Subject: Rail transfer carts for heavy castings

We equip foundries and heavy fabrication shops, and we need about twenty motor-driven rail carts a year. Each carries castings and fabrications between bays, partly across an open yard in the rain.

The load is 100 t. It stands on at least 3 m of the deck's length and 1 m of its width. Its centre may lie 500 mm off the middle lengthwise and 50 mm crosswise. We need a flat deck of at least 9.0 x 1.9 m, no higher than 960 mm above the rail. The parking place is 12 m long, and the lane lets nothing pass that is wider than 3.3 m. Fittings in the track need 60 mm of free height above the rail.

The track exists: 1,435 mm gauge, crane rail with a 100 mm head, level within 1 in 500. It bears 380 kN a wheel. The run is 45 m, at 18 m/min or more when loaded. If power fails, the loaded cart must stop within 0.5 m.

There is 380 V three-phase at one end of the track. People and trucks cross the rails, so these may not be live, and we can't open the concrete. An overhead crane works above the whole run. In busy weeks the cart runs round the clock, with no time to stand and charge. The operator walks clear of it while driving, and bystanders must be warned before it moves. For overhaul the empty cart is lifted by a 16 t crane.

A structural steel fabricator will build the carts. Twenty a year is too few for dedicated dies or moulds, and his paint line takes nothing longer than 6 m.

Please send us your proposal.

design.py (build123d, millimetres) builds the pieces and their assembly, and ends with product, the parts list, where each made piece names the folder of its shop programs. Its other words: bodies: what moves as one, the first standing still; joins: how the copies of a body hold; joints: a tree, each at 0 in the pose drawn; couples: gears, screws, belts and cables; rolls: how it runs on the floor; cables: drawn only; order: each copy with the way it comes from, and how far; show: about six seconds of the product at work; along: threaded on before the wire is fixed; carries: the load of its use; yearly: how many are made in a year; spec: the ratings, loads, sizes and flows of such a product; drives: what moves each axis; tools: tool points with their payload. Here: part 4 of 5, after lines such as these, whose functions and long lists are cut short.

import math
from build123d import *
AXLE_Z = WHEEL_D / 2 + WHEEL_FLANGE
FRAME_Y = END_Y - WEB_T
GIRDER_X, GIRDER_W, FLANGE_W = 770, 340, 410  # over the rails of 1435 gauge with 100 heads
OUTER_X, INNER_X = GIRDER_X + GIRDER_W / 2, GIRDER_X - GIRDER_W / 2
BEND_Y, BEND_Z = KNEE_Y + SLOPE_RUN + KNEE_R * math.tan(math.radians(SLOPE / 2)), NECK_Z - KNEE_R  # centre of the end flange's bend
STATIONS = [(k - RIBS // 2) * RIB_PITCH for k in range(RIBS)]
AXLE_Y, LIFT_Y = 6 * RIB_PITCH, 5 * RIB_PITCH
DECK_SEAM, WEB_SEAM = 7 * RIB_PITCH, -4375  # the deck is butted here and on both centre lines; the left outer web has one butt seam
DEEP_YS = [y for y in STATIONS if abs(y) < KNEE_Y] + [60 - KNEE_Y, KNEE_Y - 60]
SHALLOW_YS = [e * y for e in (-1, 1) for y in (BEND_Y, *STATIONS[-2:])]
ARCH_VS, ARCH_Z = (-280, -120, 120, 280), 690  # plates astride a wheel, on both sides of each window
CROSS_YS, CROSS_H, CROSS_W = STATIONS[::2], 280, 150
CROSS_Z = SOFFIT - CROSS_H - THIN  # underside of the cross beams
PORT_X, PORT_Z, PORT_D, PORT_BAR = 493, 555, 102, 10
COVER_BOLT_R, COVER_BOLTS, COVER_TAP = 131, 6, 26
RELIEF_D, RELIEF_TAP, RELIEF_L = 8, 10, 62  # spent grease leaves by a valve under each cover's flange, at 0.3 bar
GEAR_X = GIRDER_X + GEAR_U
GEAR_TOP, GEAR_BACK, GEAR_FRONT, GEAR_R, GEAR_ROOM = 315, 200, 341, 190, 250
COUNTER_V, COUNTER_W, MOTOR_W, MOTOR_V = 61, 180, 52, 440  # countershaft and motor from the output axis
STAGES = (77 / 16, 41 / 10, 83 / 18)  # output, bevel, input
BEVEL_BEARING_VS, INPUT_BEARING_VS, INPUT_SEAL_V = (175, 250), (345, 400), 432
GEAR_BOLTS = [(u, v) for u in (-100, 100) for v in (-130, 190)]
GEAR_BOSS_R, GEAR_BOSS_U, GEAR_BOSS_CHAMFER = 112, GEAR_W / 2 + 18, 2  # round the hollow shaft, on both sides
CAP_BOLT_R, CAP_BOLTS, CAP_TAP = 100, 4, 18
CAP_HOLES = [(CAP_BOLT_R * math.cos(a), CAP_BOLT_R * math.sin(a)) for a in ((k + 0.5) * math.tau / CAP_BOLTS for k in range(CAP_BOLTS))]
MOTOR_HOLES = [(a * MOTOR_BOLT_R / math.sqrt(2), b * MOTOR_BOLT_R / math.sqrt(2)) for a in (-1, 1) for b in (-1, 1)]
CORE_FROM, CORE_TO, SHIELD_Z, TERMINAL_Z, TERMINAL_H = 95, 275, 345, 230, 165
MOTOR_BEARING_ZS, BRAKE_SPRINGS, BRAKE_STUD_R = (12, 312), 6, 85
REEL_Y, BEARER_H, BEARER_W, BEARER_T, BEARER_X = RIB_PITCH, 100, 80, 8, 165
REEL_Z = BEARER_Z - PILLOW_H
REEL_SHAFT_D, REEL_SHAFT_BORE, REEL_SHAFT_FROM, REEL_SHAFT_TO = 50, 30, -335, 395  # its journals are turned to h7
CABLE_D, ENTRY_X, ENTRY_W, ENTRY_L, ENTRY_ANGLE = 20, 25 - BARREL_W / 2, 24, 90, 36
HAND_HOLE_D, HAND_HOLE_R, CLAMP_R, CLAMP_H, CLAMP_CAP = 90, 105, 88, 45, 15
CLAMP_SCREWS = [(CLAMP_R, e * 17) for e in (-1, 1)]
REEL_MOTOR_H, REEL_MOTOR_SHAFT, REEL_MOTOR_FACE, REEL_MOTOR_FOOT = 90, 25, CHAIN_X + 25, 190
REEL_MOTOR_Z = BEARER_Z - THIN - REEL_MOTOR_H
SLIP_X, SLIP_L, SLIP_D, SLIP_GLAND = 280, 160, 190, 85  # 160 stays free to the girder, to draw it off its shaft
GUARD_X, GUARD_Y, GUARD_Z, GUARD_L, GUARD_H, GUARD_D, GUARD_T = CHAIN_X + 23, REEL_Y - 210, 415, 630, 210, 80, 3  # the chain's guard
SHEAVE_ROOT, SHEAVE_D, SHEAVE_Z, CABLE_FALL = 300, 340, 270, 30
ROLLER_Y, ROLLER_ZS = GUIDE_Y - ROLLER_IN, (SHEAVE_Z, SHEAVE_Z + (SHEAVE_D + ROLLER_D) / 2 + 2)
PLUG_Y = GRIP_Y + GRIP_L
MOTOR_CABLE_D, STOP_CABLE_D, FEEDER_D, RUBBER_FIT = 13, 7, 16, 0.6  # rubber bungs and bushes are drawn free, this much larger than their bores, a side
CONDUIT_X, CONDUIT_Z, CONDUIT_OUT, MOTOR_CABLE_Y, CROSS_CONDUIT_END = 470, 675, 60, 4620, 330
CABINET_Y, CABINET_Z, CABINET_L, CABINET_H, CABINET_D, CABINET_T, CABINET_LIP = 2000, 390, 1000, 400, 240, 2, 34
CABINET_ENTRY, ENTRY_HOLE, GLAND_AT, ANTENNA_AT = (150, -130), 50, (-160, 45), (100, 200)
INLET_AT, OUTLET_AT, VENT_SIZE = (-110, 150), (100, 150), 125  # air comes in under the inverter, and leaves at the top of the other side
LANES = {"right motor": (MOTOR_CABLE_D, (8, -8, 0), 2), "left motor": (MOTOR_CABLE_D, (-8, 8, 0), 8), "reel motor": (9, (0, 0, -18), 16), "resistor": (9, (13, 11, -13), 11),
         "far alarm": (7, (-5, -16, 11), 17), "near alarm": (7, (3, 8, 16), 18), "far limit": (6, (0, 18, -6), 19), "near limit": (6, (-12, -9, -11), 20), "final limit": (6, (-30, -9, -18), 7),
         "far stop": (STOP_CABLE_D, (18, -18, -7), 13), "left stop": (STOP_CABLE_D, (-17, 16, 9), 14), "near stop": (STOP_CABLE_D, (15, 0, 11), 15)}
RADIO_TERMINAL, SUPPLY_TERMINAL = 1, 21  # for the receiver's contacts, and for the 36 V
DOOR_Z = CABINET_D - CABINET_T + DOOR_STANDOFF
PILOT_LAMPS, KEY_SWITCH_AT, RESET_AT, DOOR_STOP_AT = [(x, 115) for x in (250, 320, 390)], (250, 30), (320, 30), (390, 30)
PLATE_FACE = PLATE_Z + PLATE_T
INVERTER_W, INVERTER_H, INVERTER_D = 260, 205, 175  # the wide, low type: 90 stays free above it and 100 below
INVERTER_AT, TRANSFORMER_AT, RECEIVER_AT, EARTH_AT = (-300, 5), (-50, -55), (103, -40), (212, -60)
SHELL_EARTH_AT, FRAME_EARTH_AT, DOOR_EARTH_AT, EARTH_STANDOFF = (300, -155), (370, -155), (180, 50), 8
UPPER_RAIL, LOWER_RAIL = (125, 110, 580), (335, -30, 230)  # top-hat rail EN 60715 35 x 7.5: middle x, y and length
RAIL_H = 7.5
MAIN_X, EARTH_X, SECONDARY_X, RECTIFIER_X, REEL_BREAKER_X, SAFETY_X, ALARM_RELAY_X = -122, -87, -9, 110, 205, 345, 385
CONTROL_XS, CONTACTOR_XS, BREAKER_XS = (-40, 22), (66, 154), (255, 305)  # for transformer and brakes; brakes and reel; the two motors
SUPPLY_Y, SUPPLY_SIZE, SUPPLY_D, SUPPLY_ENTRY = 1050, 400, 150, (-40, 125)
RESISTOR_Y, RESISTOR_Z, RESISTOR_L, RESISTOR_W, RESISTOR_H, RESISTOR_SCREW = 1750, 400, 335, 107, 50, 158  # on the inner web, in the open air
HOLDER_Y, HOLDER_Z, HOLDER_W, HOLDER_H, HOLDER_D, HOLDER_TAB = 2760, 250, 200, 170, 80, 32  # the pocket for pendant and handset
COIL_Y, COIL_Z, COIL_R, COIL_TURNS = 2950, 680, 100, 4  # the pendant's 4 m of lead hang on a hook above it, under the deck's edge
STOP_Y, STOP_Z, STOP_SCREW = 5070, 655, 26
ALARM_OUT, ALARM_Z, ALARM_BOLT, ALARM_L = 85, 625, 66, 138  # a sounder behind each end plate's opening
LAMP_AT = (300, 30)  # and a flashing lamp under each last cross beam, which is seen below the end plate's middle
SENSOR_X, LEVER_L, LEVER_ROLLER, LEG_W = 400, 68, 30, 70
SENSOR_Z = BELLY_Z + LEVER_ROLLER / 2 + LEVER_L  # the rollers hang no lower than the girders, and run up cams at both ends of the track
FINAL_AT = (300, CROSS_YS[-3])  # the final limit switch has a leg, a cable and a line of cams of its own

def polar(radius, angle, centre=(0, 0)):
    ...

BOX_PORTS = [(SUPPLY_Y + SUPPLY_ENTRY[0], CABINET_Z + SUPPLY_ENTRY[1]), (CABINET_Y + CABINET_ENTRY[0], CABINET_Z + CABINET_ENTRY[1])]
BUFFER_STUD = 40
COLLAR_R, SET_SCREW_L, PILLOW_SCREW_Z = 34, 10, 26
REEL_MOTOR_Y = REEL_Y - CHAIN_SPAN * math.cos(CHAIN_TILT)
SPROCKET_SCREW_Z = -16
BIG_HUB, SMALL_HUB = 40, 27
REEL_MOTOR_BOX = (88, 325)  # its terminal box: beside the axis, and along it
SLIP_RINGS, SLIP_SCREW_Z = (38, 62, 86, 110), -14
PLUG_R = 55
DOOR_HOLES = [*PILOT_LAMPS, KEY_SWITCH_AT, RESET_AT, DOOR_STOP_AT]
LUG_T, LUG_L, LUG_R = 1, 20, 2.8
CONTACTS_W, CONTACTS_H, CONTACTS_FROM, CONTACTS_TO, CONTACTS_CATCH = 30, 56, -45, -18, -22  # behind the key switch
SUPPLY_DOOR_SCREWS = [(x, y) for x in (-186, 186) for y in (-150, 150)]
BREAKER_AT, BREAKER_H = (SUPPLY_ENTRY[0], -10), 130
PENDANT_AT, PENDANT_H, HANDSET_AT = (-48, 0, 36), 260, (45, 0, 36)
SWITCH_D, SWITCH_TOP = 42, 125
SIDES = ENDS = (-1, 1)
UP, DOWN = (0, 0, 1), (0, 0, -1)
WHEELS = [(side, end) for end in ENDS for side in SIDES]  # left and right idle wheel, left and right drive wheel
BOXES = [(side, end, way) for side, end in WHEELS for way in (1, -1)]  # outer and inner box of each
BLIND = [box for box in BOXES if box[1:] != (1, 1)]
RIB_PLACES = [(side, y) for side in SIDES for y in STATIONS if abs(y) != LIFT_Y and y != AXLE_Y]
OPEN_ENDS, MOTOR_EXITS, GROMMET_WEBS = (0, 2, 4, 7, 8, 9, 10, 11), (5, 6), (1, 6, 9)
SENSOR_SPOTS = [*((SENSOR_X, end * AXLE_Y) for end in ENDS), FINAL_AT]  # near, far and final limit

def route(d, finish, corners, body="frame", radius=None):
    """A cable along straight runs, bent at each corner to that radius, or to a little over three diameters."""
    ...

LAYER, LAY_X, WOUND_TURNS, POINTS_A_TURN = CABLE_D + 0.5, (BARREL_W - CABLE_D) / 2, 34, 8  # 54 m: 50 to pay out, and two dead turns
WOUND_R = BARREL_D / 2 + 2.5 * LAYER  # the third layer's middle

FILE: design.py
def winding():
    """The reeling cable on the drum: from the slip rings through the shaft and the barrel's slot, then out, back and out in three layers."""
    cable = route(CABLE_D, RUBBER, [(REEL_SHAFT_TO + 12, REEL_Y, REEL_Z), (ENTRY_X, REEL_Y, REEL_Z), (ENTRY_X, REEL_Y, REEL_Z + 150)], "reel")
    first, last = math.pi + math.radians(ENTRY_ANGLE - 4), WOUND_TURNS * math.tau
    count, width = WOUND_TURNS * POINTS_A_TURN, 2 * LAY_X
    for k in range(count + 1):
        angle, laid = first + (last - first) * k / count, ENTRY_X + LAY_X + (3 * width - ENTRY_X - LAY_X) * k / count
        r = WOUND_R - LAYER * sum(min(max(0.5 + (turn - laid) / CABLE_D, 0), 1) for turn in (width, 2 * width))
        x = LAY_X - abs(laid % (2 * width) - width)
        cable["through"].append(["reel", [round(v, 1) for v in (x, REEL_Y + r * math.sin(angle), REEL_Z - r * math.cos(angle))], [0, round(math.cos(angle), 3), round(math.sin(angle), 3)]])
    return cable


def paid_out():
    """The same cable from the drum over the sheave to the plug, which stays on the floor as the cart moves off."""
    r, low = (SHEAVE_ROOT + LAYER) / 2, REEL_Z - WOUND_R
    rise, fall = math.atan2(SHEAVE_Z + r - low, ROLLER_Y - REEL_Y), math.radians(CABLE_FALL)
    y, z = polar(r / math.cos((rise + fall) / 2), (math.pi + rise - fall) / 2, (ROLLER_Y, SHEAVE_Z))
    cable = route(CABLE_D, RUBBER, [(LAY_X, REEL_Y, low), (0, y, z), (0, y + (z - PLUG_R) / math.tan(fall), PLUG_R), (0, PLUG_Y, PLUG_R)], radius=r)
    for point in cable["through"][-2:]:
        point[0] = "feed plug"
    return cable


def in_cabinet(x, y, z):
    return OUTER_X + z, CABINET_Y + x, CABINET_Z + y


def terminal(k):
    return LOWER_RAIL[0] - 92 + 8 * k


RUBBER, POWER, CONTROL, EARTH = "black rubber", "black plastic", "red plastic", "#8fb021 plastic"
RAIL_TOP = PLATE_FACE + RAIL_H
STRIP_LOW, STRIP_HIGH = LOWER_RAIL[1] - 30, LOWER_RAIL[1] + 30


def field_cable(name, tail, climbs=True):
    """From its terminal through entry plate and girder, and up to the conduit; tail gives the corners from there on."""
    d, (dx, dy, dz), k = LANES[name]
    start = in_cabinet(terminal(k), STRIP_LOW, RAIL_TOP + 42 + 0.7 * dx)
    x, y, z = CONDUIT_X + dx, BOX_PORTS[1][0] + dy, BOX_PORTS[1][1] + dz
    trunk = [start, (start[0], start[1], z), (start[0], y, z), (x, y, z)] + climbs * [(x, y, CONDUIT_Z + dz)]
    return route(d, RUBBER, trunk + tail(x, y, trunk[-1][2]))


def to_motor(side):
    gland_y, gland_z = AXLE_Y + MOTOR_V + TERMINAL_Z + 28, AXLE_Z + MOTOR_W + TERMINAL_H
    return lambda x, y, z: [(x, MOTOR_CABLE_Y, z), (side * GEAR_X, MOTOR_CABLE_Y, z), (side * GEAR_X, MOTOR_CABLE_Y, gland_z), (side * GEAR_X, gland_y, gland_z)]


def to_alarm(end):
    top = (end * (PORT_X + 4), end * (FRAME_Y - ALARM_OUT))
    return lambda x, y, z: [(x, end * (CROSS_YS[-1] + 60), z), (*top, ALARM_Z + 65), (*top, ALARM_Z)]


def lamp_link(end):
    sounder, lamp = (end * (PORT_X - 4), end * (FRAME_Y - ALARM_OUT)), (end * LAMP_AT[0], end * (CROSS_YS[-1] + LAMP_AT[1]))
    return route(7, RUBBER, [(*sounder, ALARM_Z), (*sounder, ALARM_Z + 80), (*lamp, ALARM_Z + 80), (*lamp, CROSS_Z)])


def to_stop(end):
    return lambda x, y, z: [(x, end * (STOP_Y - 70), z), (INNER_X - 60, end * STOP_Y, STOP_Z), (OUTER_X + 24, end * STOP_Y, STOP_Z)]


def to_left_stop(x, y, z):
    behind = CROSS_YS[-1] + 60
    return [(x, behind, z), (160 - INNER_X, behind, z), (60 - INNER_X, STOP_Y, STOP_Z), (-OUTER_X - 24, STOP_Y, STOP_Z)]


def to_limit(end):
    turn, top = end * (AXLE_Y + 160), (SENSOR_X - SWITCH_D / 2, end * AXLE_Y)
    return lambda x, y, z: [(x, turn, z), (x, turn, CROSS_Z - 60), (top[0], turn - end * 80, CROSS_Z - 130), (*top, CROSS_Z - 200), (*top, SENSOR_Z + SWITCH_TOP)]


def to_final_limit(x, y, z):
    top, high = (FINAL_AT[0] - SWITCH_D / 2, FINAL_AT[1]), SENSOR_Z + SWITCH_TOP + 120
    return [(x, y, high), (top[0], top[1] - 130, high), (*top, high), (*top, SENSOR_Z + SWITCH_TOP)]


def to_reel_motor(x, y, z):
    box_y = REEL_MOTOR_Y + REEL_MOTOR_BOX[0]
    return [(x, box_y, z), (x, box_y, REEL_MOTOR_Z), (REEL_MOTOR_FACE + REEL_MOTOR_BOX[1] + 40, box_y, REEL_MOTOR_Z)]


def to_resistor(x, y, z):
    middle = INNER_X - RESISTOR_H / 2
    return [(x, y, RESISTOR_Z), (middle, y - 130, RESISTOR_Z), (middle, RESISTOR_Y + RESISTOR_SCREW - 12, RESISTOR_Z)]


def pendant_lead():
    """From its terminal through the gland and under the pocket, up to the hook, round in a coil, and down to the pendant."""
    x, y, top = OUTER_X + PENDANT_AT[2], HOLDER_Y + PENDANT_AT[0], HOLDER_Z + PENDANT_H
    inside = [in_cabinet(terminal(22), height, GLAND_AT[1]) for height in (STRIP_LOW, GLAND_AT[0])]
    lean, count = math.radians(15), COIL_TURNS * POINTS_A_TURN + 2
    angles = [k * (COIL_TURNS * math.tau + math.pi / 2 + lean) / count - lean for k in range(count + 1)]
    coil = [(OUTER_X + FEEDER_D + (FEEDER_D + 1) * (a + lean) / math.tau, *polar(COIL_R, a, (COIL_Y, COIL_Z))) for a in angles]
    (gland_x, _, low), first, last = inside[1], coil[0], coil[-1]
    cable = route(FEEDER_D, RUBBER, [*inside, (gland_x, first[1] - (first[2] - low) * math.tan(lean), low), first])
    cable["through"] += [["frame", [round(v, 1) for v in at], [0, round(-math.sin(a), 3), round(math.cos(a), 3)]] for at, a in zip(coil[1:-1], angles[1:-1])]
    cable["through"] += route(FEEDER_D, RUBBER, [last, (last[0], y, last[2]), (x, y, top + 60), (x, y, top)])["through"]
    return cable


def wire(d, finish, *corners):
    return route(d, finish, [in_cabinet(*c) for c in corners])


def jumper(d, finish, start, lane, stop, z):
    """A wire in the cabinet between two terminals (x, y), along the lane at that y, z out from the girder."""
    return wire(d, finish, (*start, z), (start[0], lane, z), (stop[0], lane, z), (*stop, z))


def door_wire(finish, k, z, *start):
    """From the door to terminal k, in a loop long enough to stand the door on the floor."""
    (x, y, _), row = start[-1], LOWER_RAIL[1]
    return wire(4, finish, *start, (x, y, z), (-40, y, z), (-40, row, z), (terminal(k), row, z), (terminal(k), row, RAIL_TOP + 62))


def key_bridge(k, z):
    """Four cores from two of the key switch's contacts to terminal k, in the same loop as the door's other wires."""
    (x, y), row = KEY_SWITCH_AT, LOWER_RAIL[1] + 10
    return wire(5, CONTROL, (x - CONTACTS_W / 2, y, z), (-40, y, z), (-40, row, z), (terminal(k), row, z), (terminal(k), row, RAIL_TOP + 62))


def feeder(d, finish, *corners):
    """From the isolator through both glands, and on by these corners (x, y) in the cabinet."""
    start = [(OUTER_X + GLAND_AT[1], BREAKER_Y, CABINET_Z + z) for z in (BREAKER_AT[1] - BREAKER_H / 2, GLAND_AT[0])]
    return route(d, finish, start + [in_cabinet(*c, GLAND_AT[1]) for c in corners])


def dropper(d, finish, k, high, z):
    """Straight down to terminal k from the device above it."""
    return wire(d, finish, (*below(terminal(k), high), z), (terminal(k), STRIP_HIGH, z))


def above(x, high):
    return x, UPPER_RAIL[1] + high / 2


def below(x, high):
    return x, UPPER_RAIL[1] - high / 2


INVERTER_LOW, INVERTER_HIGH, INVERTER_SIDE = INVERTER_AT[1] - INVERTER_H / 2, INVERTER_AT[1] + INVERTER_H / 2, INVERTER_AT[0] + INVERTER_W / 2
TRANSFORMER_HIGH, RECEIVER_HIGH = TRANSFORMER_AT[1] + 48, RECEIVER_AT[1] + 42.5
LUG_Z = LUG_T + LUG_R
BREAKER_Y, FAN_LEAD = SUPPLY_Y + BREAKER_AT[0], (28 - CABINET_L / 2, INLET_AT[0])
cables = [
    paid_out(),
    winding(),
    route(FEEDER_D, RUBBER, [(SLIP_X + SLIP_GLAND, REEL_Y + SLIP_D / 2 + 30, REEL_Z), (SLIP_X + SLIP_GLAND, REEL_Y + 220, REEL_Z), (SLIP_X + SLIP_GLAND, *BOX_PORTS[0]),
                             (OUTER_X + 70, *BOX_PORTS[0]), (OUTER_X + 70, BREAKER_Y, CABINET_Z + BREAKER_AT[1] + BREAKER_H / 2)]),
    feeder(FEEDER_D, RUBBER, (MAIN_X, GLAND_AT[0]), below(MAIN_X, 84)),
    feeder(4, EARTH, (MAIN_X - 16, GLAND_AT[0]), (MAIN_X - 16, 30), (EARTH_X, 30), below(EARTH_X, 78)),  # the earth core, which leaves that cable's sheath in the cabinet
    route(4, EARTH, [(OUTER_X + z, SUPPLY_Y + x, CABINET_Z + y) for x, y, z in ((100, -60, 2), (100, -60, 70), (100, 100, 70), (100, 100, SUPPLY_D))]),  # the supply door's earth strap
    field_cable("right motor", to_motor(1)),
    field_cable("left motor", to_motor(-1)),
    field_cable("reel motor", to_reel_motor),
    field_cable("resistor", to_resistor, False),
    field_cable("far alarm", to_alarm(1)),
    field_cable("near alarm", to_alarm(-1)),
    *[lamp_link(end) for end in ENDS],
    field_cable("far stop", to_stop(1)),
    field_cable("near stop", to_stop(-1)),
    field_cable("left stop", to_left_stop),
    field_cable("far limit", to_limit(1)),
    field_cable("near limit", to_limit(-1)),
    field_cable("final limit", to_final_limit, False),
    pendant_lead(),
    jumper(8, POWER, above(MAIN_X - 8, 84), 182, (INVERTER_SIDE - 40, INVERTER_HIGH), 92),
    *[wire(7, POWER, (INVERTER_SIDE - 60, INVERTER_LOW, z), (INVERTER_SIDE - 60, -135, z), (INVERTER_SIDE + 10, -135, z), (INVERTER_SIDE + 10, 182, z), (x, 182, z), (x, 182, 82), (*above(x, 90), 82))
      for x, z in zip(BREAKER_XS, (130, 140))],
    *[dropper(7, POWER, LANES[name][2], 90, 60) for name in ("right motor", "left motor")],
    wire(6, POWER, (INVERTER_SIDE - 30, INVERTER_LOW, 120), (INVERTER_SIDE - 30, -180, 120), (terminal(10), -180, 120), (terminal(10), -180, 76), (terminal(10), STRIP_LOW, 76)),
    jumper(5, POWER, above(MAIN_X + 8, 84), 176, above(REEL_BREAKER_X, 90), 80),
    jumper(5, POWER, below(REEL_BREAKER_X, 90), 44, below(CONTACTOR_XS[1], 78), 76),
    jumper(5, POWER, above(CONTACTOR_XS[1], 78), 190, (terminal(16), STRIP_HIGH), 42),
    jumper(4, POWER, above(MAIN_X + 20, 84), 176, above(CONTROL_XS[1], 82), 40),
    jumper(4, POWER, below(CONTROL_XS[1], 82), 50, below(CONTACTOR_XS[0] - 12, 78), 50),
    jumper(4, POWER, above(CONTACTOR_XS[0], 78), 168, above(RECTIFIER_X, 78), 50),
    jumper(4, POWER, below(RECTIFIER_X, 78), 50, (terminal(4), STRIP_HIGH), 32),
    jumper(4, POWER, below(MAIN_X + 20, 84), 48, below(CONTROL_XS[0], 82), 35),
    wire(4, POWER, *((x, y, 66) for x, y in (above(CONTROL_XS[0], 82), (CONTROL_XS[0], 168), (EARTH_X + 17, 168), (EARTH_X + 17, 15), (CONTROL_XS[0], 15), (CONTROL_XS[0], TRANSFORMER_HIGH)))),
    jumper(4, CONTROL, (TRANSFORMER_AT[0] - 10, TRANSFORMER_HIGH), 35, below(SECONDARY_X, 82), 54),
    jumper(4, CONTROL, above(SECONDARY_X, 82), 176, (terminal(SUPPLY_TERMINAL), STRIP_HIGH), 32),
    jumper(4, CONTROL, above(SECONDARY_X, 82), 182, above(ALARM_RELAY_X, 82), 58),  # 36 V to the alarm relay's contact
    *[dropper(4, CONTROL, LANES[name][2], 82, 50) for name in ("far alarm", "near alarm")],  # and from there to sounders and lamps
    wire(3, CONTROL, (INVERTER_SIDE, 34, 106), (ALARM_RELAY_X + 5, 34, 106), (ALARM_RELAY_X + 5, 34, 62), (*below(ALARM_RELAY_X + 5, 82), 62)),  # its coil
    jumper(3, CONTROL, (terminal(SUPPLY_TERMINAL), STRIP_HIGH), 14, (terminal(LANES["resistor"][2]), STRIP_HIGH), 74),  # 36 V to the resistor's thermal switch
    jumper(3, CONTROL, (terminal(LANES["resistor"][2]), STRIP_HIGH), 30, below(SAFETY_X + 8, 99), 62),  # and from there to the safety relay's supply
    jumper(5, CONTROL, (RECEIVER_AT[0] + 50, RECEIVER_HIGH), 22, (terminal(RADIO_TERMINAL), STRIP_HIGH), 76),
    key_bridge(RADIO_TERMINAL, 208),  # across the receiver's stop relays
    key_bridge(LANES["final limit"][2], 218),  # across the final limit
    wire(6, CONTROL, (terminal(5), LOWER_RAIL[1] - 8, RAIL_TOP + 62), (terminal(5), LOWER_RAIL[1] - 8, 118), (INVERTER_SIDE, LOWER_RAIL[1] - 8, 118)),  # directions and full speed, by way of the limit switches
    dropper(6, CONTROL, 13, 99, 50),  # the stop circuit's two channels, and the reset
    jumper(3, CONTROL, above(SAFETY_X, 99), 172, above(MAIN_X - 20, 84), 102),
    jumper(3, CONTROL, below(SAFETY_X - 6, 99), 38, below(CONTACTOR_XS[0] + 12, 78), 90),
    wire(3, CONTROL, (*below(SAFETY_X, 99), 118), (SAFETY_X, 45, 118), (INVERTER_SIDE, 45, 118)),  # safe torque off
    *[wire(3, CONTROL, (INVERTER_SIDE, 52, z), (x, 52, z), (x, 52, 90), (*below(x, 78), 90)) for x, z in zip(CONTACTOR_XS, (150, 158))],
    wire(4, CONTROL, (*FAN_LEAD, INLET_AT[1] - VENT_SIZE / 2 + 0.2), (*FAN_LEAD, 68), (FAN_LEAD[0], -186, 68), (terminal(SUPPLY_TERMINAL), -186, 68), (terminal(SUPPLY_TERMINAL), STRIP_LOW, 68)),
    *[door_wire(CONTROL, k, 176 - 8 * i, (x, y, DOOR_Z - 43)) for i, ((x, y), k) in enumerate(zip(DOOR_HOLES, (SUPPLY_TERMINAL, 19, 17, 15, 12, 9)))],
    wire(3, POWER, (ANTENNA_AT[0], CABINET_H / 2 - 22, ANTENNA_AT[1]), (ANTENNA_AT[0], RECEIVER_AT[1] - 20, ANTENNA_AT[1]), (ANTENNA_AT[0], RECEIVER_AT[1] - 20, PLATE_FACE + 75)),
    jumper(4, EARTH, above(EARTH_X, 78), 166, (terminal(23), STRIP_HIGH), 27),
    wire(4, EARTH, (terminal(0), STRIP_HIGH, 64), (terminal(0), 16, 64), (EARTH_AT[0], 16, 64), (EARTH_AT[0], -15, 64), (EARTH_AT[0], -15, PLATE_FACE + LUG_Z), (EARTH_AT[0], EARTH_AT[1] + LUG_L, PLATE_FACE + LUG_Z)),
    *[wire(4, EARTH, (x, y + LUG_L, z + LUG_Z), (x, y + 28, z + LUG_Z), (x, y + 42, 30), (x, STRIP_LOW, 30)) for (x, y), z in ((SHELL_EARTH_AT, EARTH_STANDOFF), (FRAME_EARTH_AT, CABINET_T))],

    door_wire(EARTH, 0, 126, *((DOOR_EARTH_AT[0], DOOR_EARTH_AT[1] - LUG_L - y, DOOR_Z + CABINET_T - EARTH_STANDOFF - LUG_Z) for y in (0, 15))),
]


# ---- The product ----
def n(name, *numbers):
    """The names of those copies of a piece."""
    return [f"{name}-{k}" for k in numbers]


def lot(name, size, k=1):
    """The k-th lot of so many copies."""
    return n(name, *range((k - 1) * size + 1, k * size + 1))


def joined(these, those, how="weld"):
    return [[a, b, how] for a in these for b in those]


def paired(these, those, how="weld"):
    return [[a, b, how] for a, b in zip(these, those)]


def put(copies, way=None, travel=60):
    return {"put": copies, "from": way, "travel": travel} if way else {"put": copies}


def from_below(copies, way, travel):
    """Up between the girders, and then sideways into place."""
    return {"put": copies, "path": [[travel * v for v in way], [0, 0, -700]]}


def made(material, finish, *names):
    return {name: {"folder": name.lower().replace(" ", "_"), "material": material, "finish": finish} for name in names}


def bought(name, finish, grams, material="steel", **more):
    return {"bought": name, "finish": finish, "material": material, "grams": grams, **more}


def standard(lock="", **kinds):
    return {name.replace("_", " ") + lock: {"bought": kind} for name, kind in kinds.items()}


def thread(d, pitch, start, stop, male=False):
    return {"male": male, "d": d, "pitch": pitch, "from": list(start), "to": list(stop)}


def set_screw_thread(outside, inside, z):
    return [thread(8, 1.25, (0, outside, z), (0, inside, z))]


YELLOW, DECK_BLACK, BLACK, RED, BLUE = "#f7b500 paint", "#3a414a paint", "#1d2026 paint", "#b3161f paint", "#0f55a8 paint"
DARK_GREY, LIGHT_GREY, MOTOR_GREY = "#474e58 paint", "#c9ccd1 paint", "#565c66 paint"
S235, ALLOY = "mild steel S235", "alloy steel 42CrMo4"
REDUCER = "helical-bevel gearbox KA107, hollow shaft 90, ratio 91, 8000 N m, filled and vented for mounting foot up"
MOTOR = "brake motor YEJ132M2-6, 380 V 5.5 kW 960 rpm 12.6 A, spring-applied brake 80 N m"
REEL_MOTOR = "geared torque motor with magnetic slip coupling, 380 V 0.37 kW, 25 N m at 45 rpm"
BEARING, PILLOW = "spherical roller bearing 22226 E/W33, 130 x 230 x 64", "pillow block bearing UCP210"
TORQUE_ARM = "torque arm for gearbox KA107, with bonded rubber bush"
LIMIT_SWITCH = "two-step roller-lever limit switch EN 50041, 2 NC staggered at 20 and 45 degrees, 250 V 6 A, IP66"
FINAL_SWITCH = "roller-lever limit switch EN 50041, 2 NC positive opening at 20 degrees each way, 250 V 6 A, IP66"
SLIP_RING, ALARM, SOUNDER = "enclosed slip ring with torque pin, 3P + E, 500 V 60 A", "caged flashing lamp, 36 V 5 W", "sounder, 36 V 5 W, 115 dB"
PENDANT = "push-button pendant with emergency stop, 2 NC, 36 V, IP65"
BUFFER, STATION = "polyurethane crane buffer JHQ-A 125 x 125, stud M16", "emergency stop button station, 2 NC, IP65"
SUPPLY_BOX, FILTER_FAN = "enclosed isolator and circuit breaker, 3P + E, 400 V 32 A, IP55", "snap-in filter fan 125 x 125, 36 V 19 W, 100 m3/h"
PLUG = "plug IEC 60309, 3P + E, 400 V 63 A, terminals 6 to 16 mm2, IP67, with cable stocking and anchor eye"  # the stocking is bought apart and laced on the cable
PANEL_THREAD = [thread(22, 1, (0, 0, 0), (0, 0, -14), True)]

pieces = {
    **made(S235, DECK_BLACK, "Deck sheet", "Deck end sheet"),
    # Webs, top flanges and stiffeners are too long for the paint line: they are sprayed on the frame, with no step of their own
    # Plate is bought shop-primed, and a girder is sprayed inside before its second web closes it
    **made(S235, YELLOW, "Left outer web", "Web extension", "Left web", "Right outer web", "Right inner web", "Top flange", "Belly flange", "End flange", "Deep diaphragm", "Shallow diaphragm", "Wheel arch",
           "Side rib", "Lifting rib", "Eye doubler", "Cross web", "Cross flange", "End cross flange", "End plate", "Cable end plate", "Buffer gusset",
           "Bearing pad", "Jack block", "Drive seat", "Seat cheek", "Seat rib", "Fork lug",
           "Cable sleeve", "Stop sleeve", "Long conduit", "Short conduit", "Cross conduit", "Alarm bracket", "Sensor leg", "Reel bearer", "Reel motor plate", "Slip ring stay", "Lead hook"),
    **made("steel S355", YELLOW, "Grid stiffener"),
    **made(S235, BLUE, "Reel shaft", "Drum barrel", "Drum cheek", "Guide plate", "Guide cheek", "Sleeve guard ring", "Sleeve guard tube"),
    **made(S235, "zinc steel", "Box shim", "Axle keeper", "Reducer keeper", "Mounting plate"),
    **made(ALLOY, "steel", "Idle axle", "Drive axle"),
    **made("steel C45", "blackened steel", "Wheel spacer", "Drive sleeve"),
    **made("ductile iron", BLACK, "Axle box", "Box cover", "Open cover"),
    **made("card", "dark grey", "Cover gasket"),  # oil-proof gasket paper
    **made("acetal (POM)", "black plastic", "Guide roller"),
    **made("steel DC01", DARK_GREY, "Cabinet shell", "Cabinet inlet side", "Cabinet side", "Cabinet door"),
    **made("steel DC01", YELLOW, "Guard back", "Chain guard"),
    **made("steel DC01", BLUE, "Pendant holder"),
    **made("foam", "black", "Door seal"),
    **standard(Buffer_nut="ISO7040 M16", Box_bolt="ISO4017 M24x130", Box_washer="ISO7089 M24", Box_nut="ISO7040 M24", Jack_screw="ISO4017 M16x70", Jack_nut="ISO4035 M16", Arm_washer="ISO7089 M20",
               Pillow_bolt="ISO4017 M16x55", Pillow_washer="ISO7089 M16", Pillow_nut="ISO7040 M16", Reel_motor_bolt="ISO4017 M10x40", Reel_motor_washer="ISO7089 M10", Reel_motor_nut="ISO7040 M10",
               Guard_screw="ISO7045 M6x10", Guide_bolt="ISO4017 M12x45", Guide_nut="ISO7040 M12",
               Door_standoff="STANDOFF M6x6", Door_screw="ISO7045 M6x10", Standoff="STANDOFF M6x10", Plate_screw="ISO7045 M6x12", Gear_screw="ISO7045 M5x8", Rail_screw="ISO7045 M5x8",
               Earth_standoff="STANDOFF M5x8", Earth_screw="ISO7045 M5x8", Frame_earth_screw="ISO7045 M5x16", Supply_door_screw="ISO7045 M6x10", Station_screw="ISO7045 M6x16"),
    **standard(", thread lock", Keeper_bolt="ISO4017 M16x50", Reducer_keeper_bolt="ISO4017 M24x60", Cover_bolt="ISO4017 M12x35", Arm_bolt="ISO4017 M20x60", Motor_bolt="ISO4017 M12x30",
               Clamp_screw="ISO7045 M6x50", Set_screw="ISO4026 M8x10", Guard_bolt="ISO4017 M8x12", Keeper_guard_bolt="ISO4017 M8x16", Sleeve_guard_bolt="ISO4017 M8x20", Cabinet_bolt="ISO4017 M10x20",
               Transformer_screw="ISO7045 M5x8", Alarm_bolt="ISO4017 M8x20", Resistor_screw="ISO7045 M6x12", Holder_screw="ISO7045 M6x12", Switch_screw="ISO7045 M5x16"),
    "Buffer": bought(BUFFER, "#f0281a plastic", 800, "TPU"),  # cellular polyurethane
    "Buffer stud": bought(BUFFER, "zinc steel", 500, threads=[thread(16, 2, (0, 0, 0), (0, 0, -BUFFER_STUD), True)]),
    "Wheel": bought("single-flange crane wheel JB/T 6392, 630, cast steel ZG55, tread and flange 320 to 380 HB to 20 deep, bore 150 H7 with keyway 36", RED, 245700, "cast steel"),
    "Wheel key": bought("parallel key DIN 6885 A 36 x 20 x 125", "steel", 660),
    "Shear key": bought("parallel key DIN 6885 A 25 x 14 x 80", "steel", 200),
    "Reducer key": bought("parallel key DIN 6885 A 25 x 14 x 250", "steel", 670),
    "Reel key": bought("parallel key DIN 6885 A 14 x 9 x 50", "steel", 47),
    "Bearing outer ring": bought(BEARING, "steel", 4000),
    "Bearing inner ring": bought(BEARING, "steel", 7000),
    "Locating ring": bought("locating ring FRB 5/230", "steel", 270),
    "Box seal": bought("radial shaft seal 170 x 200 x 12 NBR", "black rubber", 160, "rubber NBR"),
    "Sleeve seal": bought("radial shaft seal 150 x 180 x 12 NBR", "black rubber", 140, "rubber NBR"),
    "Grease nipple": bought("grease nipple DIN 71412 A M10x1", "zinc steel", 7, threads=[thread(10, 1, (0, 0, 0), (0, 0, -6), True)]),
    "Grease relief valve": bought("grease relief fitting M8x1, opens at 0.3 bar", "zinc steel", 5, threads=[thread(RELIEF_D, 1, (0, 0, 0), (0, 0, -6), True)]),
    "Reducer housing": bought(REDUCER, BLUE, 190000, "cast iron", threads=[thread(20, 2.5, (u, v, GEAR_TOP), (u, v, GEAR_TOP - 42)) for u, v in GEAR_BOLTS]
                              + [thread(12, 1.75, (u, MOTOR_V, MOTOR_W + w), (u, MOTOR_V - 20, MOTOR_W + w)) for u, w in MOTOR_HOLES]
                              + [thread(8, 1.25, (e * GEAR_BOSS_U, v, w), (e * (GEAR_BOSS_U - CAP_TAP), v, w)) for e in (-1, 1) for v, w in CAP_HOLES]),
    "Keeper guard": bought("fixed safety cover for the hollow shaft's end of gearbox KA107, sheet steel", BLUE, 1050),
    "Reducer output wheel": bought(REDUCER, "steel", 43000),
    "Reducer countershaft": bought(REDUCER, "steel", 12400),
    "Reducer bevel shaft": bought(REDUCER, "steel", 11400),
    "Reducer input pinion": bought(REDUCER, "steel", 2400),
    "Output bearing": bought(REDUCER, "steel", 2100),
    "Output seal": bought(REDUCER, "black rubber", 120, "rubber NBR"),
    "Countershaft bearing": bought(REDUCER, "steel", 1250),
    "Bevel shaft bearing": bought(REDUCER, "steel", 480),
    "Input bearing": bought(REDUCER, "steel", 420),
    "Input seal": bought(REDUCER, "black rubber", 45, "rubber NBR"),
    "Torque arm": bought(TORQUE_ARM, BLUE, 22500, "ductile iron"),
    "Torque arm bush": bought(TORQUE_ARM, "black rubber", 400, "rubber NR"),
    "Bush core": bought(TORQUE_ARM, "zinc steel", 820),
    "Torque arm pin": bought("clevis pin 30 x 130 with circlip groove", "zinc steel", 810),
    "Torque arm shim ring": bought("shim ring DIN 988 30 x 42 x 2", "steel", 11),
    "Torque arm circlip": bought("circlip DIN 471 30 x 1.5", "blackened steel", 4, "spring steel"),
    "Motor frame": bought(MOTOR, MOTOR_GREY, 30000, "cast iron"),
    "Motor stator": bought(MOTOR, "copper", 27000),
    "Motor rotor": bought(MOTOR, "steel", 24000),
    "Motor bearing": bought(MOTOR, "steel", 630),
    "Brake hub": bought(MOTOR, "blackened steel", 280),
    "Brake disc": bought(MOTOR, "#5a3a22 plastic", 450, "bakelite"),
    "Brake pressure plate": bought(MOTOR, "steel", 2000),
    "Brake magnet": bought(MOTOR, "brass", 7000),
    "Brake coil": bought(MOTOR, "copper", 1400, "copper"),
    "Brake spring": bought(MOTOR, "steel", 10),
    "Motor fan": bought(MOTOR, "#1c2a44 plastic", 300, "PP"),
    "Motor cowl": bought(MOTOR, MOTOR_GREY, 2200),
    "Shaft plug": bought("rubber bung for a bore of 30", "black rubber", 14, "rubber EPDM"),
    "Cable clamp": bought("cable cleat for a cable of 20, with tapped cap", "aluminium", 130, "aluminium", threads=[thread(6, 1, (x, y, CLAMP_H - CLAMP_CAP), (x, y, CLAMP_H)) for x, y in CLAMP_SCREWS]),
    "Pillow block": bought(PILLOW, "#2d6a4a paint", 1800, "cast iron"),
    "Pillow block insert": bought(PILLOW, "steel", 750, threads=set_screw_thread(COLLAR_R, REEL_SHAFT_D / 2, PILLOW_SCREW_Z)),
    "Reel sprocket": bought("sprocket 08B-1, 38 teeth, bore 50, keyed", "blackened steel", 1500, threads=set_screw_thread(BIG_HUB, REEL_SHAFT_D / 2, SPROCKET_SCREW_Z)),
    "Motor sprocket": bought("sprocket 08B-1, 19 teeth, bore 25, keyed", "blackened steel", 580, threads=set_screw_thread(SMALL_HUB, REEL_MOTOR_SHAFT / 2, SPROCKET_SCREW_Z)),
    "Reel chain": bought("roller chain ISO 606 08B-1, 100 links", "blackened steel", 880),
    "Reel motor": bought(REEL_MOTOR, BLUE, 26000, "cast iron"),
    "Reel motor shaft": bought(REEL_MOTOR, "steel", 570),
    "Slip ring rotor": bought(SLIP_RING, "brass", 2500, "brass", threads=set_screw_thread(COLLAR_R + 2, REEL_SHAFT_D / 2, SLIP_SCREW_Z)),
    "Slip ring housing": bought(SLIP_RING, LIGHT_GREY, 3200, "aluminium"),
    "Guide sheave": bought("nylon cable sheave 300, bore 20, for a cable of 20", "#e8e0c8 plastic", 2200, "PA6"),
    "Roller pin": bought("clevis pin 20 x 95 with circlip groove", "zinc steel", 260),
    "Roller shim ring": bought("shim ring DIN 988 20 x 28 x 2", "steel", 5),
    "Circlip": bought("circlip DIN 471 20 x 1.2", "blackened steel", 2, "spring steel"),
    "Feed plug": bought(PLUG, "red plastic", 750, "PA6"),
    "Cable grip": bought(PLUG, "zinc steel", 90),
    "Inverter": bought("frequency inverter with braking chopper and safe torque off, 380 V 15 kW 32 A", "#2b2e33 plastic", 5500, "PC-ABS V0"),
    "Braking resistor": bought("aluminium-clad braking resistor 47 ohm, 800 V, 1 kW, with thermal switch 1 NC at 150 C, IP65", "aluminium", 3400, "aluminium"),
    "Safety relay": bought("two-channel safety relay with monitored reset, 3 NO, 36 V 3 W", "yellow plastic", 200, "PA6-GF30 V0"),
    "Alarm relay": bought("relay module, coil 24 V DC 20 mA with diode, 1 NO 250 V 6 A", "#8d9096 plastic", 70, "PA6 V0"),
    "Pendant": bought(PENDANT, "yellow plastic", 650, "PP"),
    "Pendant stop button": bought(PENDANT, "red plastic", 30, "PA6"),
    "Radio handset": bought("crane radio remote handset with stop key, 433 MHz, with its own cells", "#e8a317 plastic", 280, "PA6-GF30"),
    "Control transformer": bought("control transformer 380 V to 36 V, 250 VA", "#8a6a3a paint", 4200),
    "Radio receiver": bought("crane radio remote receiver with two stop relays, 36 V 5 W", "#e8a317 plastic", 650, "PA6-GF30"),
    "Upper hat rail": bought("top-hat rail EN 60715 35 x 7.5, 580 long", "zinc steel", 200),
    "Lower hat rail": bought("top-hat rail EN 60715 35 x 7.5, 230 long", "zinc steel", 80),
    "Main contactor": bought("contactor 3P 400 V 40 A, coil 36 V", "#dcdcd6 plastic", 550, "PA6-GF30 V0"),
    "Control breaker": bought("circuit breaker 2P 400 V 2 A", "white plastic", 220, "PA6-GF30 V0"),
    "Secondary breaker": bought("circuit breaker 1P 230 V 6 A", "white plastic", 110, "PA6-GF30 V0"),
    "Reel breaker": bought("motor protection circuit breaker 3P 400 V, 1 to 1.6 A", "#b9bcc0 plastic", 260, "PA6-GF30 V0"),
    "Earth terminal": bought("earth terminal block 16 mm2", "#8fb021 plastic", 50, "PA6 V0"),
    "Contactor": bought("contactor 3P 400 V 9 A, coil 36 V", "#dcdcd6 plastic", 330, "PA6-GF30 V0"),
    "Brake rectifier": bought("half-wave rectifier module 380 V to 170 V DC, 2 A", "#2456a0 plastic", 120, "PA6-GF30 V0"),
    "Motor breaker": bought("motor protection circuit breaker 3P 400 V, 9 to 14 A", "#b9bcc0 plastic", 260, "PA6-GF30 V0"),
    "Terminal strip": bought("terminal strip, 24 three-tier terminals 6 mm2, 41 A", "#8d9096 plastic", 750, "PA6 V0"),
    "Inlet louvre": bought(FILTER_FAN, "#c9ccd1 plastic", 240, "ABS V0"),
    "Cabinet fan": bought(FILTER_FAN, "black plastic", 420, "PBT-GF30 V0"),
    "Outlet filter": bought("snap-in outlet filter 125 x 125", "#c9ccd1 plastic", 180, "ABS V0"),
    "Pilot lamp": bought("LED pilot lamp 22 mm, 36 V", "white plastic", 20, "PC", threads=PANEL_THREAD),
    "Key switch": bought("key switch 22 mm, three positions, the last with spring return, 36 V 6 A", "black plastic", 60, "PA6", threads=PANEL_THREAD),
    "Key switch contacts": bought("clip-on contact blocks for a 22 mm switch, 3 NO + 3 NC, 36 V 6 A", "dark grey plastic", 70, "PA6 V0"),
    "Reset button": bought("push button 22 mm, 1 NO, 36 V", "blue plastic", 40, "PA6", threads=PANEL_THREAD),
    "Emergency stop button": bought("emergency stop button 22 mm, 2 NC", "red plastic", 70, "PA6", threads=PANEL_THREAD),
    "Antenna": bought("whip antenna 433 MHz, panel mount", "black plastic", 60, "ASA", threads=PANEL_THREAD),
    "Panel nut": bought("lock nut M22x1", "black plastic", 3, "PA6", threads=[thread(22, 1, (0, 0, 0), (0, 0, 5))]),
    "Cable gland": bought("cable gland M25x1.5", "black plastic", 25, "PA6", threads=[thread(25, 1.5, (0, 0, 0), (0, 0, -10), True)]),
    "Gland nut": bought("lock nut M25x1.5", "black plastic", 4, "PA6", threads=[thread(25, 1.5, (0, 0, 0), (0, 0, 5))]),
    "Cabinet entry plate": bought("snap-in cable entry plate for an M50 hole, 12 ways, with strain relief, IP65", "dark grey plastic", 45, "TPE"),
    "Supply entry plate": bought("snap-in cable entry plate for an M50 hole, one way, with strain relief, IP65", "dark grey plastic", 50, "TPE"),
    "Supply box": bought(SUPPLY_BOX, LIGHT_GREY, 6700, threads=[thread(6, 1, (x, y, SUPPLY_D), (x, y, SUPPLY_D - 2)) for x, y in SUPPLY_DOOR_SCREWS]),
    "Supply breaker": bought(SUPPLY_BOX, "#dcdcd6 plastic", 1300, "PA6-GF30 V0"),
    "Supply door": bought("door of the isolator's enclosure, with rotary handle", LIGHT_GREY, 2300),
    "Emergency stop station": bought(STATION, "yellow plastic", 160, "PC"),
    "Station button": bought(STATION, "red plastic", 30, "PA6"),
    "Sounder": bought(SOUNDER, "white paint", 900, "aluminium"),
    "Sounder cap": bought(SOUNDER, "red plastic", 90, "PC"),
    "Alarm body": bought(ALARM, "white paint", 900, "aluminium"),
    "Alarm lens": bought(ALARM, "red plastic", 90, "PC"),
    "Alarm cage": bought(ALARM, "white paint", 180),
    "Limit switch": bought(LIMIT_SWITCH, "#2456a0 paint", 320, "zinc"),
    "Limit switch lever": bought(LIMIT_SWITCH, "zinc steel", 90),
    "Final limit switch": bought(FINAL_SWITCH, "#2456a0 paint", 320, "zinc"),
    "Final limit switch lever": bought(FINAL_SWITCH, "zinc steel", 90),
    "Conduit bush": bought("rubber end bush for steel conduit 60", "black rubber", 12, "rubber EPDM"),
    "Stop sleeve bush": bought("rubber cable entry for steel conduit 21", "black rubber", 4, "rubber EPDM"),
    "Cable bung": bought("rubber cable entry for steel conduit 60", "black rubber", 50, "rubber EPDM"),
    "Guard post": bought("hexagon spacer M6 x 80, tapped at both ends", "zinc steel", 45, threads=[thread(6, 1, (0, 0, z), (0, 0, z + 14 * way)) for z, way in ((0, 1), (GUARD_D, -1))]),
    "Earth lug": bought("ring lug M5 for 6 mm2", "tin", 2, "copper"),
    "Earth lock washer": bought("serrated lock washer DIN 6798 A 5.3", "zinc steel", 0.35),
    "Grommet": bought("rubber grommet for a 63 hole", "black rubber", 20, "rubber EPDM"),
}

HANDS = {1: "left", 2: "right"}
WEBS = {1: ["Left outer web-1", "Left web-1"], 2: ["Right outer web-1", "Right inner web-1"]}  # outer and inner web of each girder
INNER_WEBS, END_PLATES = [WEBS[1][1], WEBS[2][1]], ["End plate-1", "Cable end plate-1"]
CONDUITS = [*lot("Cable sleeve", 3), "Cross conduit-1", "Long conduit-1", "Short conduit-1"]
SWITCHGEAR = ["Main contactor-1", "Earth terminal-1", *lot("Control breaker", 2), "Secondary breaker-1", *lot("Contactor", 2), "Brake rectifier-1", "Reel breaker-1", *lot("Motor breaker", 2), "Safety relay-1", "Alarm relay-1"]
SWITCHES = [[f"{kind}-{k}", f"{kind} lever-{k}"] for kind, k in (("Limit switch", 1), ("Limit switch", 2), ("Final limit switch", 1))]
HALF_DECK = {g: [f"Deck end sheet-{g}", *n("Deck sheet", g, g + 2), f"Deck end sheet-{g + 2}"] for g in HANDS}  # from the near end to the far one
DECK = HALF_DECK[1] + HALF_DECK[2]
CROSS_FLANGES = ["End cross flange-1", *lot("Cross flange", len(CROSS_YS) - 2), "End cross flange-2"]
WHEEL_NAMES = {w: f"{HANDS[2 - w % 2]} {'idle' if w < 3 else 'drive'} wheel" for w in (1, 2, 3, 4)}
AXLES = dict(zip(WHEEL_NAMES, n("Idle axle", 1, 2) + n("Drive axle", 1, 2)))
BLIND_OF = {BOXES.index(box) + 1: k + 1 for k, box in enumerate(BLIND)}  # the number of a box's blind cover and keeper
RIBS_A_SIDE, GEAR_RATIO = len(RIB_PLACES) // 2, math.prod(STAGES)


def deck_over(g, y):
    return HALF_DECK[g][sum(y > seam for seam in (-DECK_SEAM, 0, DECK_SEAM))]


def past_seam(join):
    """At the near end of the left girder, the extension takes the outer web's place."""
    near = ["End plate-1", "Side rib-1", f"Shallow diaphragm-{SHALLOW_YS.index(STATIONS[0]) + 1}"]
    return [join[0], "Web extension-1", join[2]] if join[0] in near and join[1] == WEBS[1][0] else join


def arches(w):
    return lot("Wheel arch", len(ARCH_VS), w)


def knee_diaphragm(w):
    side, end = WHEELS[w - 1]
    return lot("Shallow diaphragm", len(SHALLOW_YS), 1 + (side > 0))[SHALLOW_YS.index(end * BEND_Y)]


def diaphragms(g):
    return lot("Deep diaphragm", len(DEEP_YS), g) + lot("Shallow diaphragm", len(SHALLOW_YS), g) + arches(g) + arches(g + 2)


def upright_diaphragms(g):
    return [plate for plate in diaphragms(g) if plate not in (knee_diaphragm(g), knee_diaphragm(g + 2))]


def reducer(g):
    return [*(f"Reducer {part}-{g}" for part in ("housing", "output wheel", "countershaft", "bevel shaft", "input pinion")), f"Input seal-{g}",
            *(c for part in ("Output bearing", "Output seal", "Countershaft bearing", "Bevel shaft bearing", "Input bearing") for c in lot(part, 2, g))]


def motor(g):
    return [*(f"Motor {part}-{g}" for part in ("frame", "stator", "rotor", "fan", "cowl")), *(f"Brake {part}-{g}" for part in ("hub", "disc", "pressure plate", "magnet", "coil")),
            *lot("Motor bearing", 2, g), *lot("Brake spring", BRAKE_SPRINGS, g)]


bodies, joints, couples = {"frame": []}, [], []
for w, (side, end) in enumerate(WHEELS, 1):
    keepers = [BLIND_OF[b] for b in (2 * w - 1, 2 * w) if b in BLIND_OF]
    bodies[WHEEL_NAMES[w]] = [AXLES[w], f"Wheel-{w}", f"Wheel key-{w}", f"Wheel spacer-{w}", *lot("Bearing inner ring", 2, w), *n("Axle keeper", *keepers), *(c for k in keepers for c in lot("Keeper bolt, thread lock", 3, k))]
    joints.append({"name": WHEEL_NAMES[w], "type": "hinge", "on": "frame", "moves": WHEEL_NAMES[w], "at": [side * GIRDER_X, end * AXLE_Y, AXLE_Z], "axis": [1, 0, 0]})
for g, side in enumerate(SIDES, 1):
    bodies[WHEEL_NAMES[g + 2]] += [f"{part}-{g}" for part in ("Drive sleeve", "Reducer key", "Reducer keeper", "Reducer keeper bolt, thread lock", "Reducer output wheel")]
    driver, gear = WHEEL_NAMES[g + 2], f"Reducer output wheel-{g}"
    for name, parts, v, w, axis, ratio in zip(("countershaft", "bevel shaft", "motor rotor"),
                                              (["Reducer countershaft"], ["Reducer bevel shaft"], ["Reducer input pinion", "Motor rotor", "Motor fan", "Brake hub", "Brake disc"]),
                                              (COUNTER_V, BEVEL_BEARING_VS[1], MOTOR_V), (COUNTER_W, COUNTER_W, MOTOR_W), ([1, 0, 0], [0, 1, 0], [0, 1, 0]), STAGES):
        name = f"{HANDS[g]} {name}"
        bodies[name] = [f"{part}-{g}" for part in parts]
        joints.append({"name": name, "type": "hinge", "on": "frame", "moves": name, "at": [side * GEAR_X, AXLE_Y + v, AXLE_Z + w], "axis": axis})
        couples.append({"follows": name, "drive": driver, "ratio": -ratio, "between": [bodies[name][0], gear], "unit": True})
        driver, gear = name, bodies[name][0]
bodies["reel"] = ["Reel shaft-1", "Drum barrel-1", *lot("Drum cheek", 2), "Cable clamp-1", *lot("Clamp screw, thread lock", 2), "Shaft plug-1",
                  *lot("Pillow block insert", 2), "Reel key-1", "Reel sprocket-1", "Slip ring rotor-1", *lot("Set screw, thread lock", 4)]
bodies["reel motor shaft"] = ["Reel motor shaft-1", "Motor sprocket-1", "Set screw, thread lock-5"]
bodies["guide sheave"], bodies["guide roller"] = ["Guide sheave-1"], ["Guide roller-1"]
joints += [{"name": name, "type": "hinge", "on": "frame", "moves": name, "at": list(at), "axis": [1, 0, 0]} for name, at in (
    ("reel", (0, REEL_Y, REEL_Z)), ("reel motor shaft", (REEL_MOTOR_FACE, REEL_MOTOR_Y, REEL_MOTOR_Z)),
    ("guide sheave", (0, ROLLER_Y, ROLLER_ZS[0])), ("guide roller", (0, ROLLER_Y, ROLLER_ZS[1])))]
for name, switch, (x, y) in zip(("near limit lever", "far limit lever", "final limit lever"), SWITCHES, SENSOR_SPOTS):  # a spring inside the switch centres its lever
    bodies[name] = switch[1:]
    joints.append({"name": name, "type": "hinge", "on": "frame", "moves": name, "at": [x - SWITCH_D, y, SENSOR_Z], "axis": [1, 0, 0], "range": [-60, 60], "holds_by": switch})
bodies["feed plug"] = ["Feed plug-1", "Cable grip-1"]
# Plug and grip stay at the floor's feed point, and only the cable ties them to the cart
joints.append({"name": "cable paid out", "type": "slide", "on": "frame", "moves": "feed plug", "at": [0, PLUG_Y, PLUG_R], "axis": [0, 1, 0], "range": [0, 50000], "loose": True})
couples.append({"follows": "reel motor shaft", "drive": "reel", "between": ["Motor sprocket-1", "Reel sprocket-1"], "belt": "Reel chain-1"})

# Welds are MAG fillets; the cabinet's corners are TIG. The butt seams of deck, web and barrel are grooved at fitting, and drawn square
# For 150 on each side of an end flange's bend, the webs are grooved too, and welded through to it; they are drawn square
# Where a grid stiffener passes a cross web, all four corners are welded over its full depth before the deck goes on: they carry the cross beam's shear
joins = [
    *(past_seam(j) for g in HANDS for j in (
        *joined([f"Top flange-{g}", f"Belly flange-{g}", *n("End flange", g, g + 2), *diaphragms(g)], WEBS[g]),
        *joined([*lot("Side rib", RIBS_A_SIDE, g), *n("Lifting rib", g, g + 2), f"Drive seat-{g}", f"Seat cheek-{g}", f"Seat rib-{g}"], WEBS[g][:1]),
        *joined([f"Seat cheek-{g}", f"Seat rib-{g}"], [f"Drive seat-{g}", deck_over(g, AXLE_Y)]),
        *joined(lot("Fork lug", 2, g), [f"Drive seat-{g}", f"Seat cheek-{g}"]),
        *joined(upright_diaphragms(g), [f"Top flange-{g}"]),
        *joined(n("End flange", g, g + 2), [f"Belly flange-{g}"]),
        *paired(n("End flange", g, g + 2), END_PLATES),
        *joined(HALF_DECK[g], [*WEBS[g], f"Grid stiffener-{g}"]),
        *([f"Cross web-{k}", deck_over(g, y), "weld"] for k, y in enumerate(CROSS_YS, 1)),
        *paired(HALF_DECK[g], HALF_DECK[g][1:]),
        *paired(END_PLATES, HALF_DECK[g][::3]),
        *joined(END_PLATES, WEBS[g]))),
    *joined([WEBS[1][0], "Top flange-1", "End flange-1", "Deck end sheet-1"], ["Web extension-1"]),
    *(j for w, (_, end) in enumerate(WHEELS, 1) for j in (
        *joined([knee_diaphragm(w)] + arches(w) + lot("Jack block", 2, w) + lot("Buffer gusset", 2, w), [f"End flange-{w}"]),
        *joined(lot("Buffer gusset", 2, w), [END_PLATES[end > 0]]))),
    *([f"Side rib-{k}", deck_over(1 + (side > 0), y), "weld"] for k, (side, y) in enumerate(RIB_PLACES, 1)),
    *paired(lot("Lifting rib", 4), lot("Deck sheet", 4)),
    *paired(*HALF_DECK.values()),
    *paired(lot("Eye doubler", 4), lot("Lifting rib", 4)),
    *([f"Bearing pad-{b}", f"End flange-{(b + 1) // 2}", "weld"] for b in range(1, 9)),
    *joined(lot("Cross web", len(CROSS_YS)) + CROSS_FLANGES, INNER_WEBS),
    *paired(CROSS_FLANGES, lot("Cross web", len(CROSS_YS))),
    *joined(lot("Grid stiffener", 2), lot("Cross web", len(CROSS_YS)) + END_PLATES),
    *joined(lot("Cable sleeve", 3) + lot("Stop sleeve", 2), INNER_WEBS[1:]),
    *joined(["Cross conduit-1"], WEBS[1]),
    ["Stop sleeve-3", INNER_WEBS[0], "weld"],
    *joined(["Long conduit-1"], n("Cross web", 2, 4, 5)),
    *joined(["Short conduit-1"], n("Cross web", 7, 8)),
    *paired(lot("Alarm bracket", 2), END_PLATES),
    *paired(lot("Sensor leg", 3), [CROSS_FLANGES[CROSS_YS.index(y)] for _, y in SENSOR_SPOTS]),
    *joined(lot("Reel bearer", 2), n("Cross flange", 4, 5) + ["Reel motor plate-1"]),
    ["Slip ring stay-1", "Reel bearer-2", "weld"],
    ["Lead hook-1", WEBS[2][0], "weld"],
    *joined(lot("Drum cheek", 2), ["Reel shaft-1", "Drum barrel-1"]),
    *joined(lot("Guide cheek", 2), ["Guide plate-1"]),
    *paired(lot("Sleeve guard tube", 2), lot("Sleeve guard ring", 2)),
    *joined(["Cabinet inlet side-1", "Cabinet side-1"], ["Cabinet shell-1"]),
    *(j for w in AXLES for j in joined([f"Wheel-{w}", *lot("Bearing inner ring", 2, w)], [AXLES[w]], "press")),
    ["Shaft plug-1", "Reel shaft-1", "press"],
    *paired(lot("Conduit bush", len(OPEN_ENDS)) + lot("Cable bung", 2), [CONDUITS[k // 2] for k in OPEN_ENDS + MOTOR_EXITS], "press"),
    *(j for k in (1, 2, 3) for j in joined(lot("Stop sleeve bush", 2, k), [f"Stop sleeve-{k}"], "press")),
    *paired(lot("Box seal", 8), lot("Axle box", 8), "press"),
    *paired(lot("Sleeve seal", 2), lot("Open cover", 2), "press"),
    *joined([*lot("Door standoff", 6), *lot("Standoff", 4), "Earth standoff-1"], ["Cabinet shell-1"], "press"),
    ["Earth standoff-2", "Cabinet door-1", "press"],
    *joined(SWITCHGEAR, ["Upper hat rail-1"], "snap"),
    ["Terminal strip-1", "Lower hat rail-1", "snap"],
    ["Key switch contacts-1", "Key switch-1", "snap"],
    ["Inlet louvre-1", "Cabinet inlet side-1", "snap"],
    ["Outlet filter-1", "Cabinet side-1", "snap"],
    *paired(lot("Circlip", 2), lot("Roller pin", 2), "snap"),
    *paired(lot("Torque arm circlip", 2), lot("Torque arm pin", 2), "snap"),
    *paired(lot("Grommet", 3), n("Cross web", *GROMMET_WEBS), "snap"),
    ["Cabinet entry plate-1", "Cabinet shell-1", "snap"],
    ["Supply entry plate-1", "Supply box-1", "snap"],
    *joined(["Pendant-1", "Radio handset-1"], ["Pendant holder-1"], "rests"),
    ["Door seal-1", "Cabinet door-1", "glue"],
]

LEFT, RIGHT, FORE, AFT = (-1, 0, 0), (1, 0, 0), (0, -1, 0), (0, 1, 0)


def girder_steps(g):
    """An end flange brings its knee's diaphragm, which is welded to the webs through the open belly, before the last deep diaphragm shuts it in."""
    out, inward = (LEFT, RIGHT) if g == 1 else (RIGHT, LEFT)
    last = lot("Deep diaphragm", len(DEEP_YS), g)[-2:]
    return [put(WEBS[g][:1]), *(g == 1) * [put(["Web extension-1"], FORE)], put([f"Top flange-{g}"], inward), put([plate for plate in upright_diaphragms(g) if plate not in last], DOWN, 800), put(WEBS[g][1:], inward),
            *(put([f"@knee {w}"], DOWN, 800) for w in (g, g + 2)), put(last, DOWN, 800),
            put([f"Belly flange-{g}"], DOWN), *(put(lot(part, 2, g) + lot(part, 2, g + 2), DOWN) for part in ("Bearing pad", "Jack block")),
            put(["Cross conduit-1", "Stop sleeve-3"], out, 1400) if g == 1 else put(lot("Cable sleeve", 3) + lot("Stop sleeve", 2), out, 400),
            put(lot("Side rib", RIBS_A_SIDE, g) + n("Lifting rib", g, g + 2), out), put(n("Eye doubler", g, g + 2), out, 160),
            put([f"Drive seat-{g}"], out), put([f"Seat cheek-{g}", f"Seat rib-{g}"], UP, 250), put(lot("Fork lug", 2, g), UP, 250)]


def seal_groups(w):
    """The seals go into both boxes of a wheel, and into its open cover, on the bench."""
    out, inward = (LEFT, RIGHT) if w % 2 else (RIGHT, LEFT)
    groups = [{"group": f"sealed box {b}", "steps": [put([f"Axle box-{b}"]), put([f"Box seal-{b}"], way, 110)]} for b, way in ((2 * w - 1, out), (2 * w, inward))]
    return groups + (w > 2) * [{"group": f"sealed cover {w - 2}", "steps": [put([f"Open cover-{w - 2}"]), put([f"Sleeve seal-{w - 2}"], inward)]}]


def wheel_set_steps(w):
    out, inward = (LEFT, RIGHT) if w % 2 else (RIGHT, LEFT)
    far = 600 if w > 2 else 150
    steps = [put([AXLES[w]]), put([f"Wheel key-{w}"], UP), put([f"Wheel-{w}"], out, far + 150), put([f"Wheel spacer-{w}"], out, far)]
    for b, way, travel in ((2 * w - 1, out, far), (2 * w, inward, 150)):
        steps += [put([f"@sealed box {b}"], way, travel), put([f"Bearing outer ring-{b}", f"Bearing inner ring-{b}"], way, travel)]
        steps += (way == out) * [put([f"Locating ring-{w}"], way, travel)] + [put([f"Cover gasket-{b}"], way, travel)]
        if k := BLIND_OF.get(b):
            steps += [put([f"Axle keeper-{k}"], way), put(lot("Keeper bolt, thread lock", 3, k), way), put([f"Box cover-{k}"], way)]
        else:
            steps += [put([f"@sealed cover {w - 2}"], way, travel), put([f"Drive sleeve-{w - 2}"], way, travel)]
        steps += [put(lot("Cover bolt, thread lock", COVER_BOLTS, b), way), put([f"Grease nipple-{b}"], AFT if way == LEFT else FORE, 20), put([f"Grease relief valve-{b}"], DOWN, 20)]
    return steps + [put([f"Shear key-{w}", *lot("Box shim", 4, w)], UP, 20)]


def through_window(name, first):
    """Washers or nuts go in by the windows in the webs, and down over their bolts."""
    return [{"put": [f"{name}-{first + 2 * b + k}" for b, (side, _, way) in enumerate(BOXES) if side * way == e for k in (0, 1)], "path": [[0, 0, 48], [e * 100, 0, 0]]} for e in (-1, 1)]


def jack_steps():
    """Each jack screw goes in with its lock nut run up to the head."""
    return [put(n(part, *range(first, 9, 2)), way, 60) for first, way in ((1, FORE), (2, AFT)) for part in ("Jack nut", "Jack screw")]


def drive_steps(g):
    out, inward = (LEFT, RIGHT) if g == 1 else (RIGHT, LEFT)
    return [{"group": f"{HANDS[g]} sleeve guard", "steps": [put([f"Sleeve guard ring-{g}"]), put([f"Sleeve guard tube-{g}"], inward)]},
            {"group": f"{HANDS[g]} gearmotor", "steps": [put(reducer(g)), put([f"@{HANDS[g]} sleeve guard"], inward), put(lot("Sleeve guard bolt, thread lock", CAP_BOLTS, g), inward), put(motor(g), AFT, 120),
                                                        *({"put": n("Motor bolt, thread lock", 4 * g - 3 + k), "path": [[0, 38, 0], [y, 0, x]]} for k, (x, y) in enumerate(MOTOR_HOLES))]},
            put([f"Reducer key-{g}"], UP), put([f"@{HANDS[g]} gearmotor"], out, 400), put([f"Reducer keeper-{g}"], out), put([f"Reducer keeper bolt, thread lock-{g}"], out, 80),
            put([f"Keeper guard-{g}"], out, 80), put(lot("Keeper guard bolt, thread lock", CAP_BOLTS, g), out),
            put([f"{part}-{g}" for part in ("Torque arm", "Torque arm bush", "Bush core")], AFT, 460), put([f"Torque arm pin-{g}"], out, 140),
            put([f"Torque arm shim ring-{g}"], inward, 20), put([f"Torque arm circlip-{g}"], inward, 20)]


def earth_steps(way, *numbers):
    screws = n("Earth screw", *numbers) if numbers != (4,) else ["Frame earth screw-1"]
    return [put(copies, way, 260) for copies in (n("Earth lock washer", *numbers), n("Earth lug", *numbers), screws)]


order = [
    *({"group": f"knee {w}", "steps": [put([f"End flange-{w}"]), put([knee_diaphragm(w)], UP)]} for w in WHEEL_NAMES),
    *({"group": f"{HANDS[g]} girder", "steps": girder_steps(g)} for g in HANDS),
    put(["@left girder"]), put(lot("Cross web", len(CROSS_YS)), RIGHT), put(CROSS_FLANGES, RIGHT), put(["@right girder"], RIGHT, 200),
    put(["Long conduit-1"], FORE, 6700), put(["Short conduit-1"], AFT, 3000), put(lot("Grid stiffener", 2), UP, 200),
    put(END_PLATES[:1], FORE), put(END_PLATES[1:], AFT), put(lot("Buffer gusset", 8), DOWN, 250), put(lot("Alarm bracket", 2), UP, 300), put(lot("Sensor leg", 3) + lot("Reel bearer", 2), DOWN, 500), put(["Reel motor plate-1"], DOWN, 400),
    {"put": ["Slip ring stay-1"], "path": [[0, 0, 20], [40, 0, 0], [0, 0, 300]]}, put(["Lead hook-1"], RIGHT, 200),
    *(put(HALF_DECK[g][first::2], UP) for g in HANDS for first in (0, 1)),
    put([*n("Stop sleeve bush", 2, 4), "Cable bung-1"], RIGHT, 500), put(["Stop sleeve bush-6", "Cable bung-2"], LEFT, 500),
    from_below(n("Conduit bush", 1, 2, 3), LEFT, 50), from_below(n("Stop sleeve bush", 1, 3), LEFT, 200), from_below(["Conduit bush-4"], RIGHT, 40), from_below(["Stop sleeve bush-5"], RIGHT, 200),
    from_below(n("Conduit bush", 5, 7), FORE, 40), from_below(n("Conduit bush", 6, 8), AFT, 40),
    *(step for w, name in WHEEL_NAMES.items() for step in (*seal_groups(w), {"group": f"{name} set", "steps": wheel_set_steps(w)}, put([f"@{name} set"], DOWN, 700))),
    put(lot("Box washer", 16), DOWN), put(lot("Box bolt", 16), DOWN, 150), *through_window("Box washer", 17), *through_window("Box nut", 1), *jack_steps(),
    *drive_steps(1), *drive_steps(2), put(lot("Arm washer", 8), UP), put(lot("Arm bolt, thread lock", 8), UP, 100),
    {"group": "reel", "steps": [
        put(["Reel shaft-1"]), put(["Drum cheek-1"], LEFT, 250), put(["Drum barrel-1"], RIGHT, 800), put(["Drum cheek-2"], RIGHT, 300), put(["Shaft plug-1"], LEFT, 20),
        {"put": ["Cable clamp-1"], "path": [[0, HAND_HOLE_R / math.sqrt(2), HAND_HOLE_R / math.sqrt(2) - CLAMP_R], [-80, 0, 0]]}, put(lot("Clamp screw, thread lock", 2), LEFT),
        put(["Pillow block-1", "Pillow block insert-1"], LEFT, 200), put(["Pillow block-2", "Pillow block insert-2"], RIGHT, 250), put(["Reel key-1"], UP, 20),
        put(["Set screw, thread lock-1"], AFT, 20), put(["Set screw, thread lock-2"], FORE, 20)]},
    put(["@reel"], DOWN, 700), put(lot("Pillow washer", 4), DOWN), put(lot("Pillow bolt", 4), DOWN, 70),
    *({"put": lot("Pillow nut", 2, g), "path": [[0, 0, 30], [side * 60, 0, 0]]} for g, side in enumerate(SIDES, 1)),
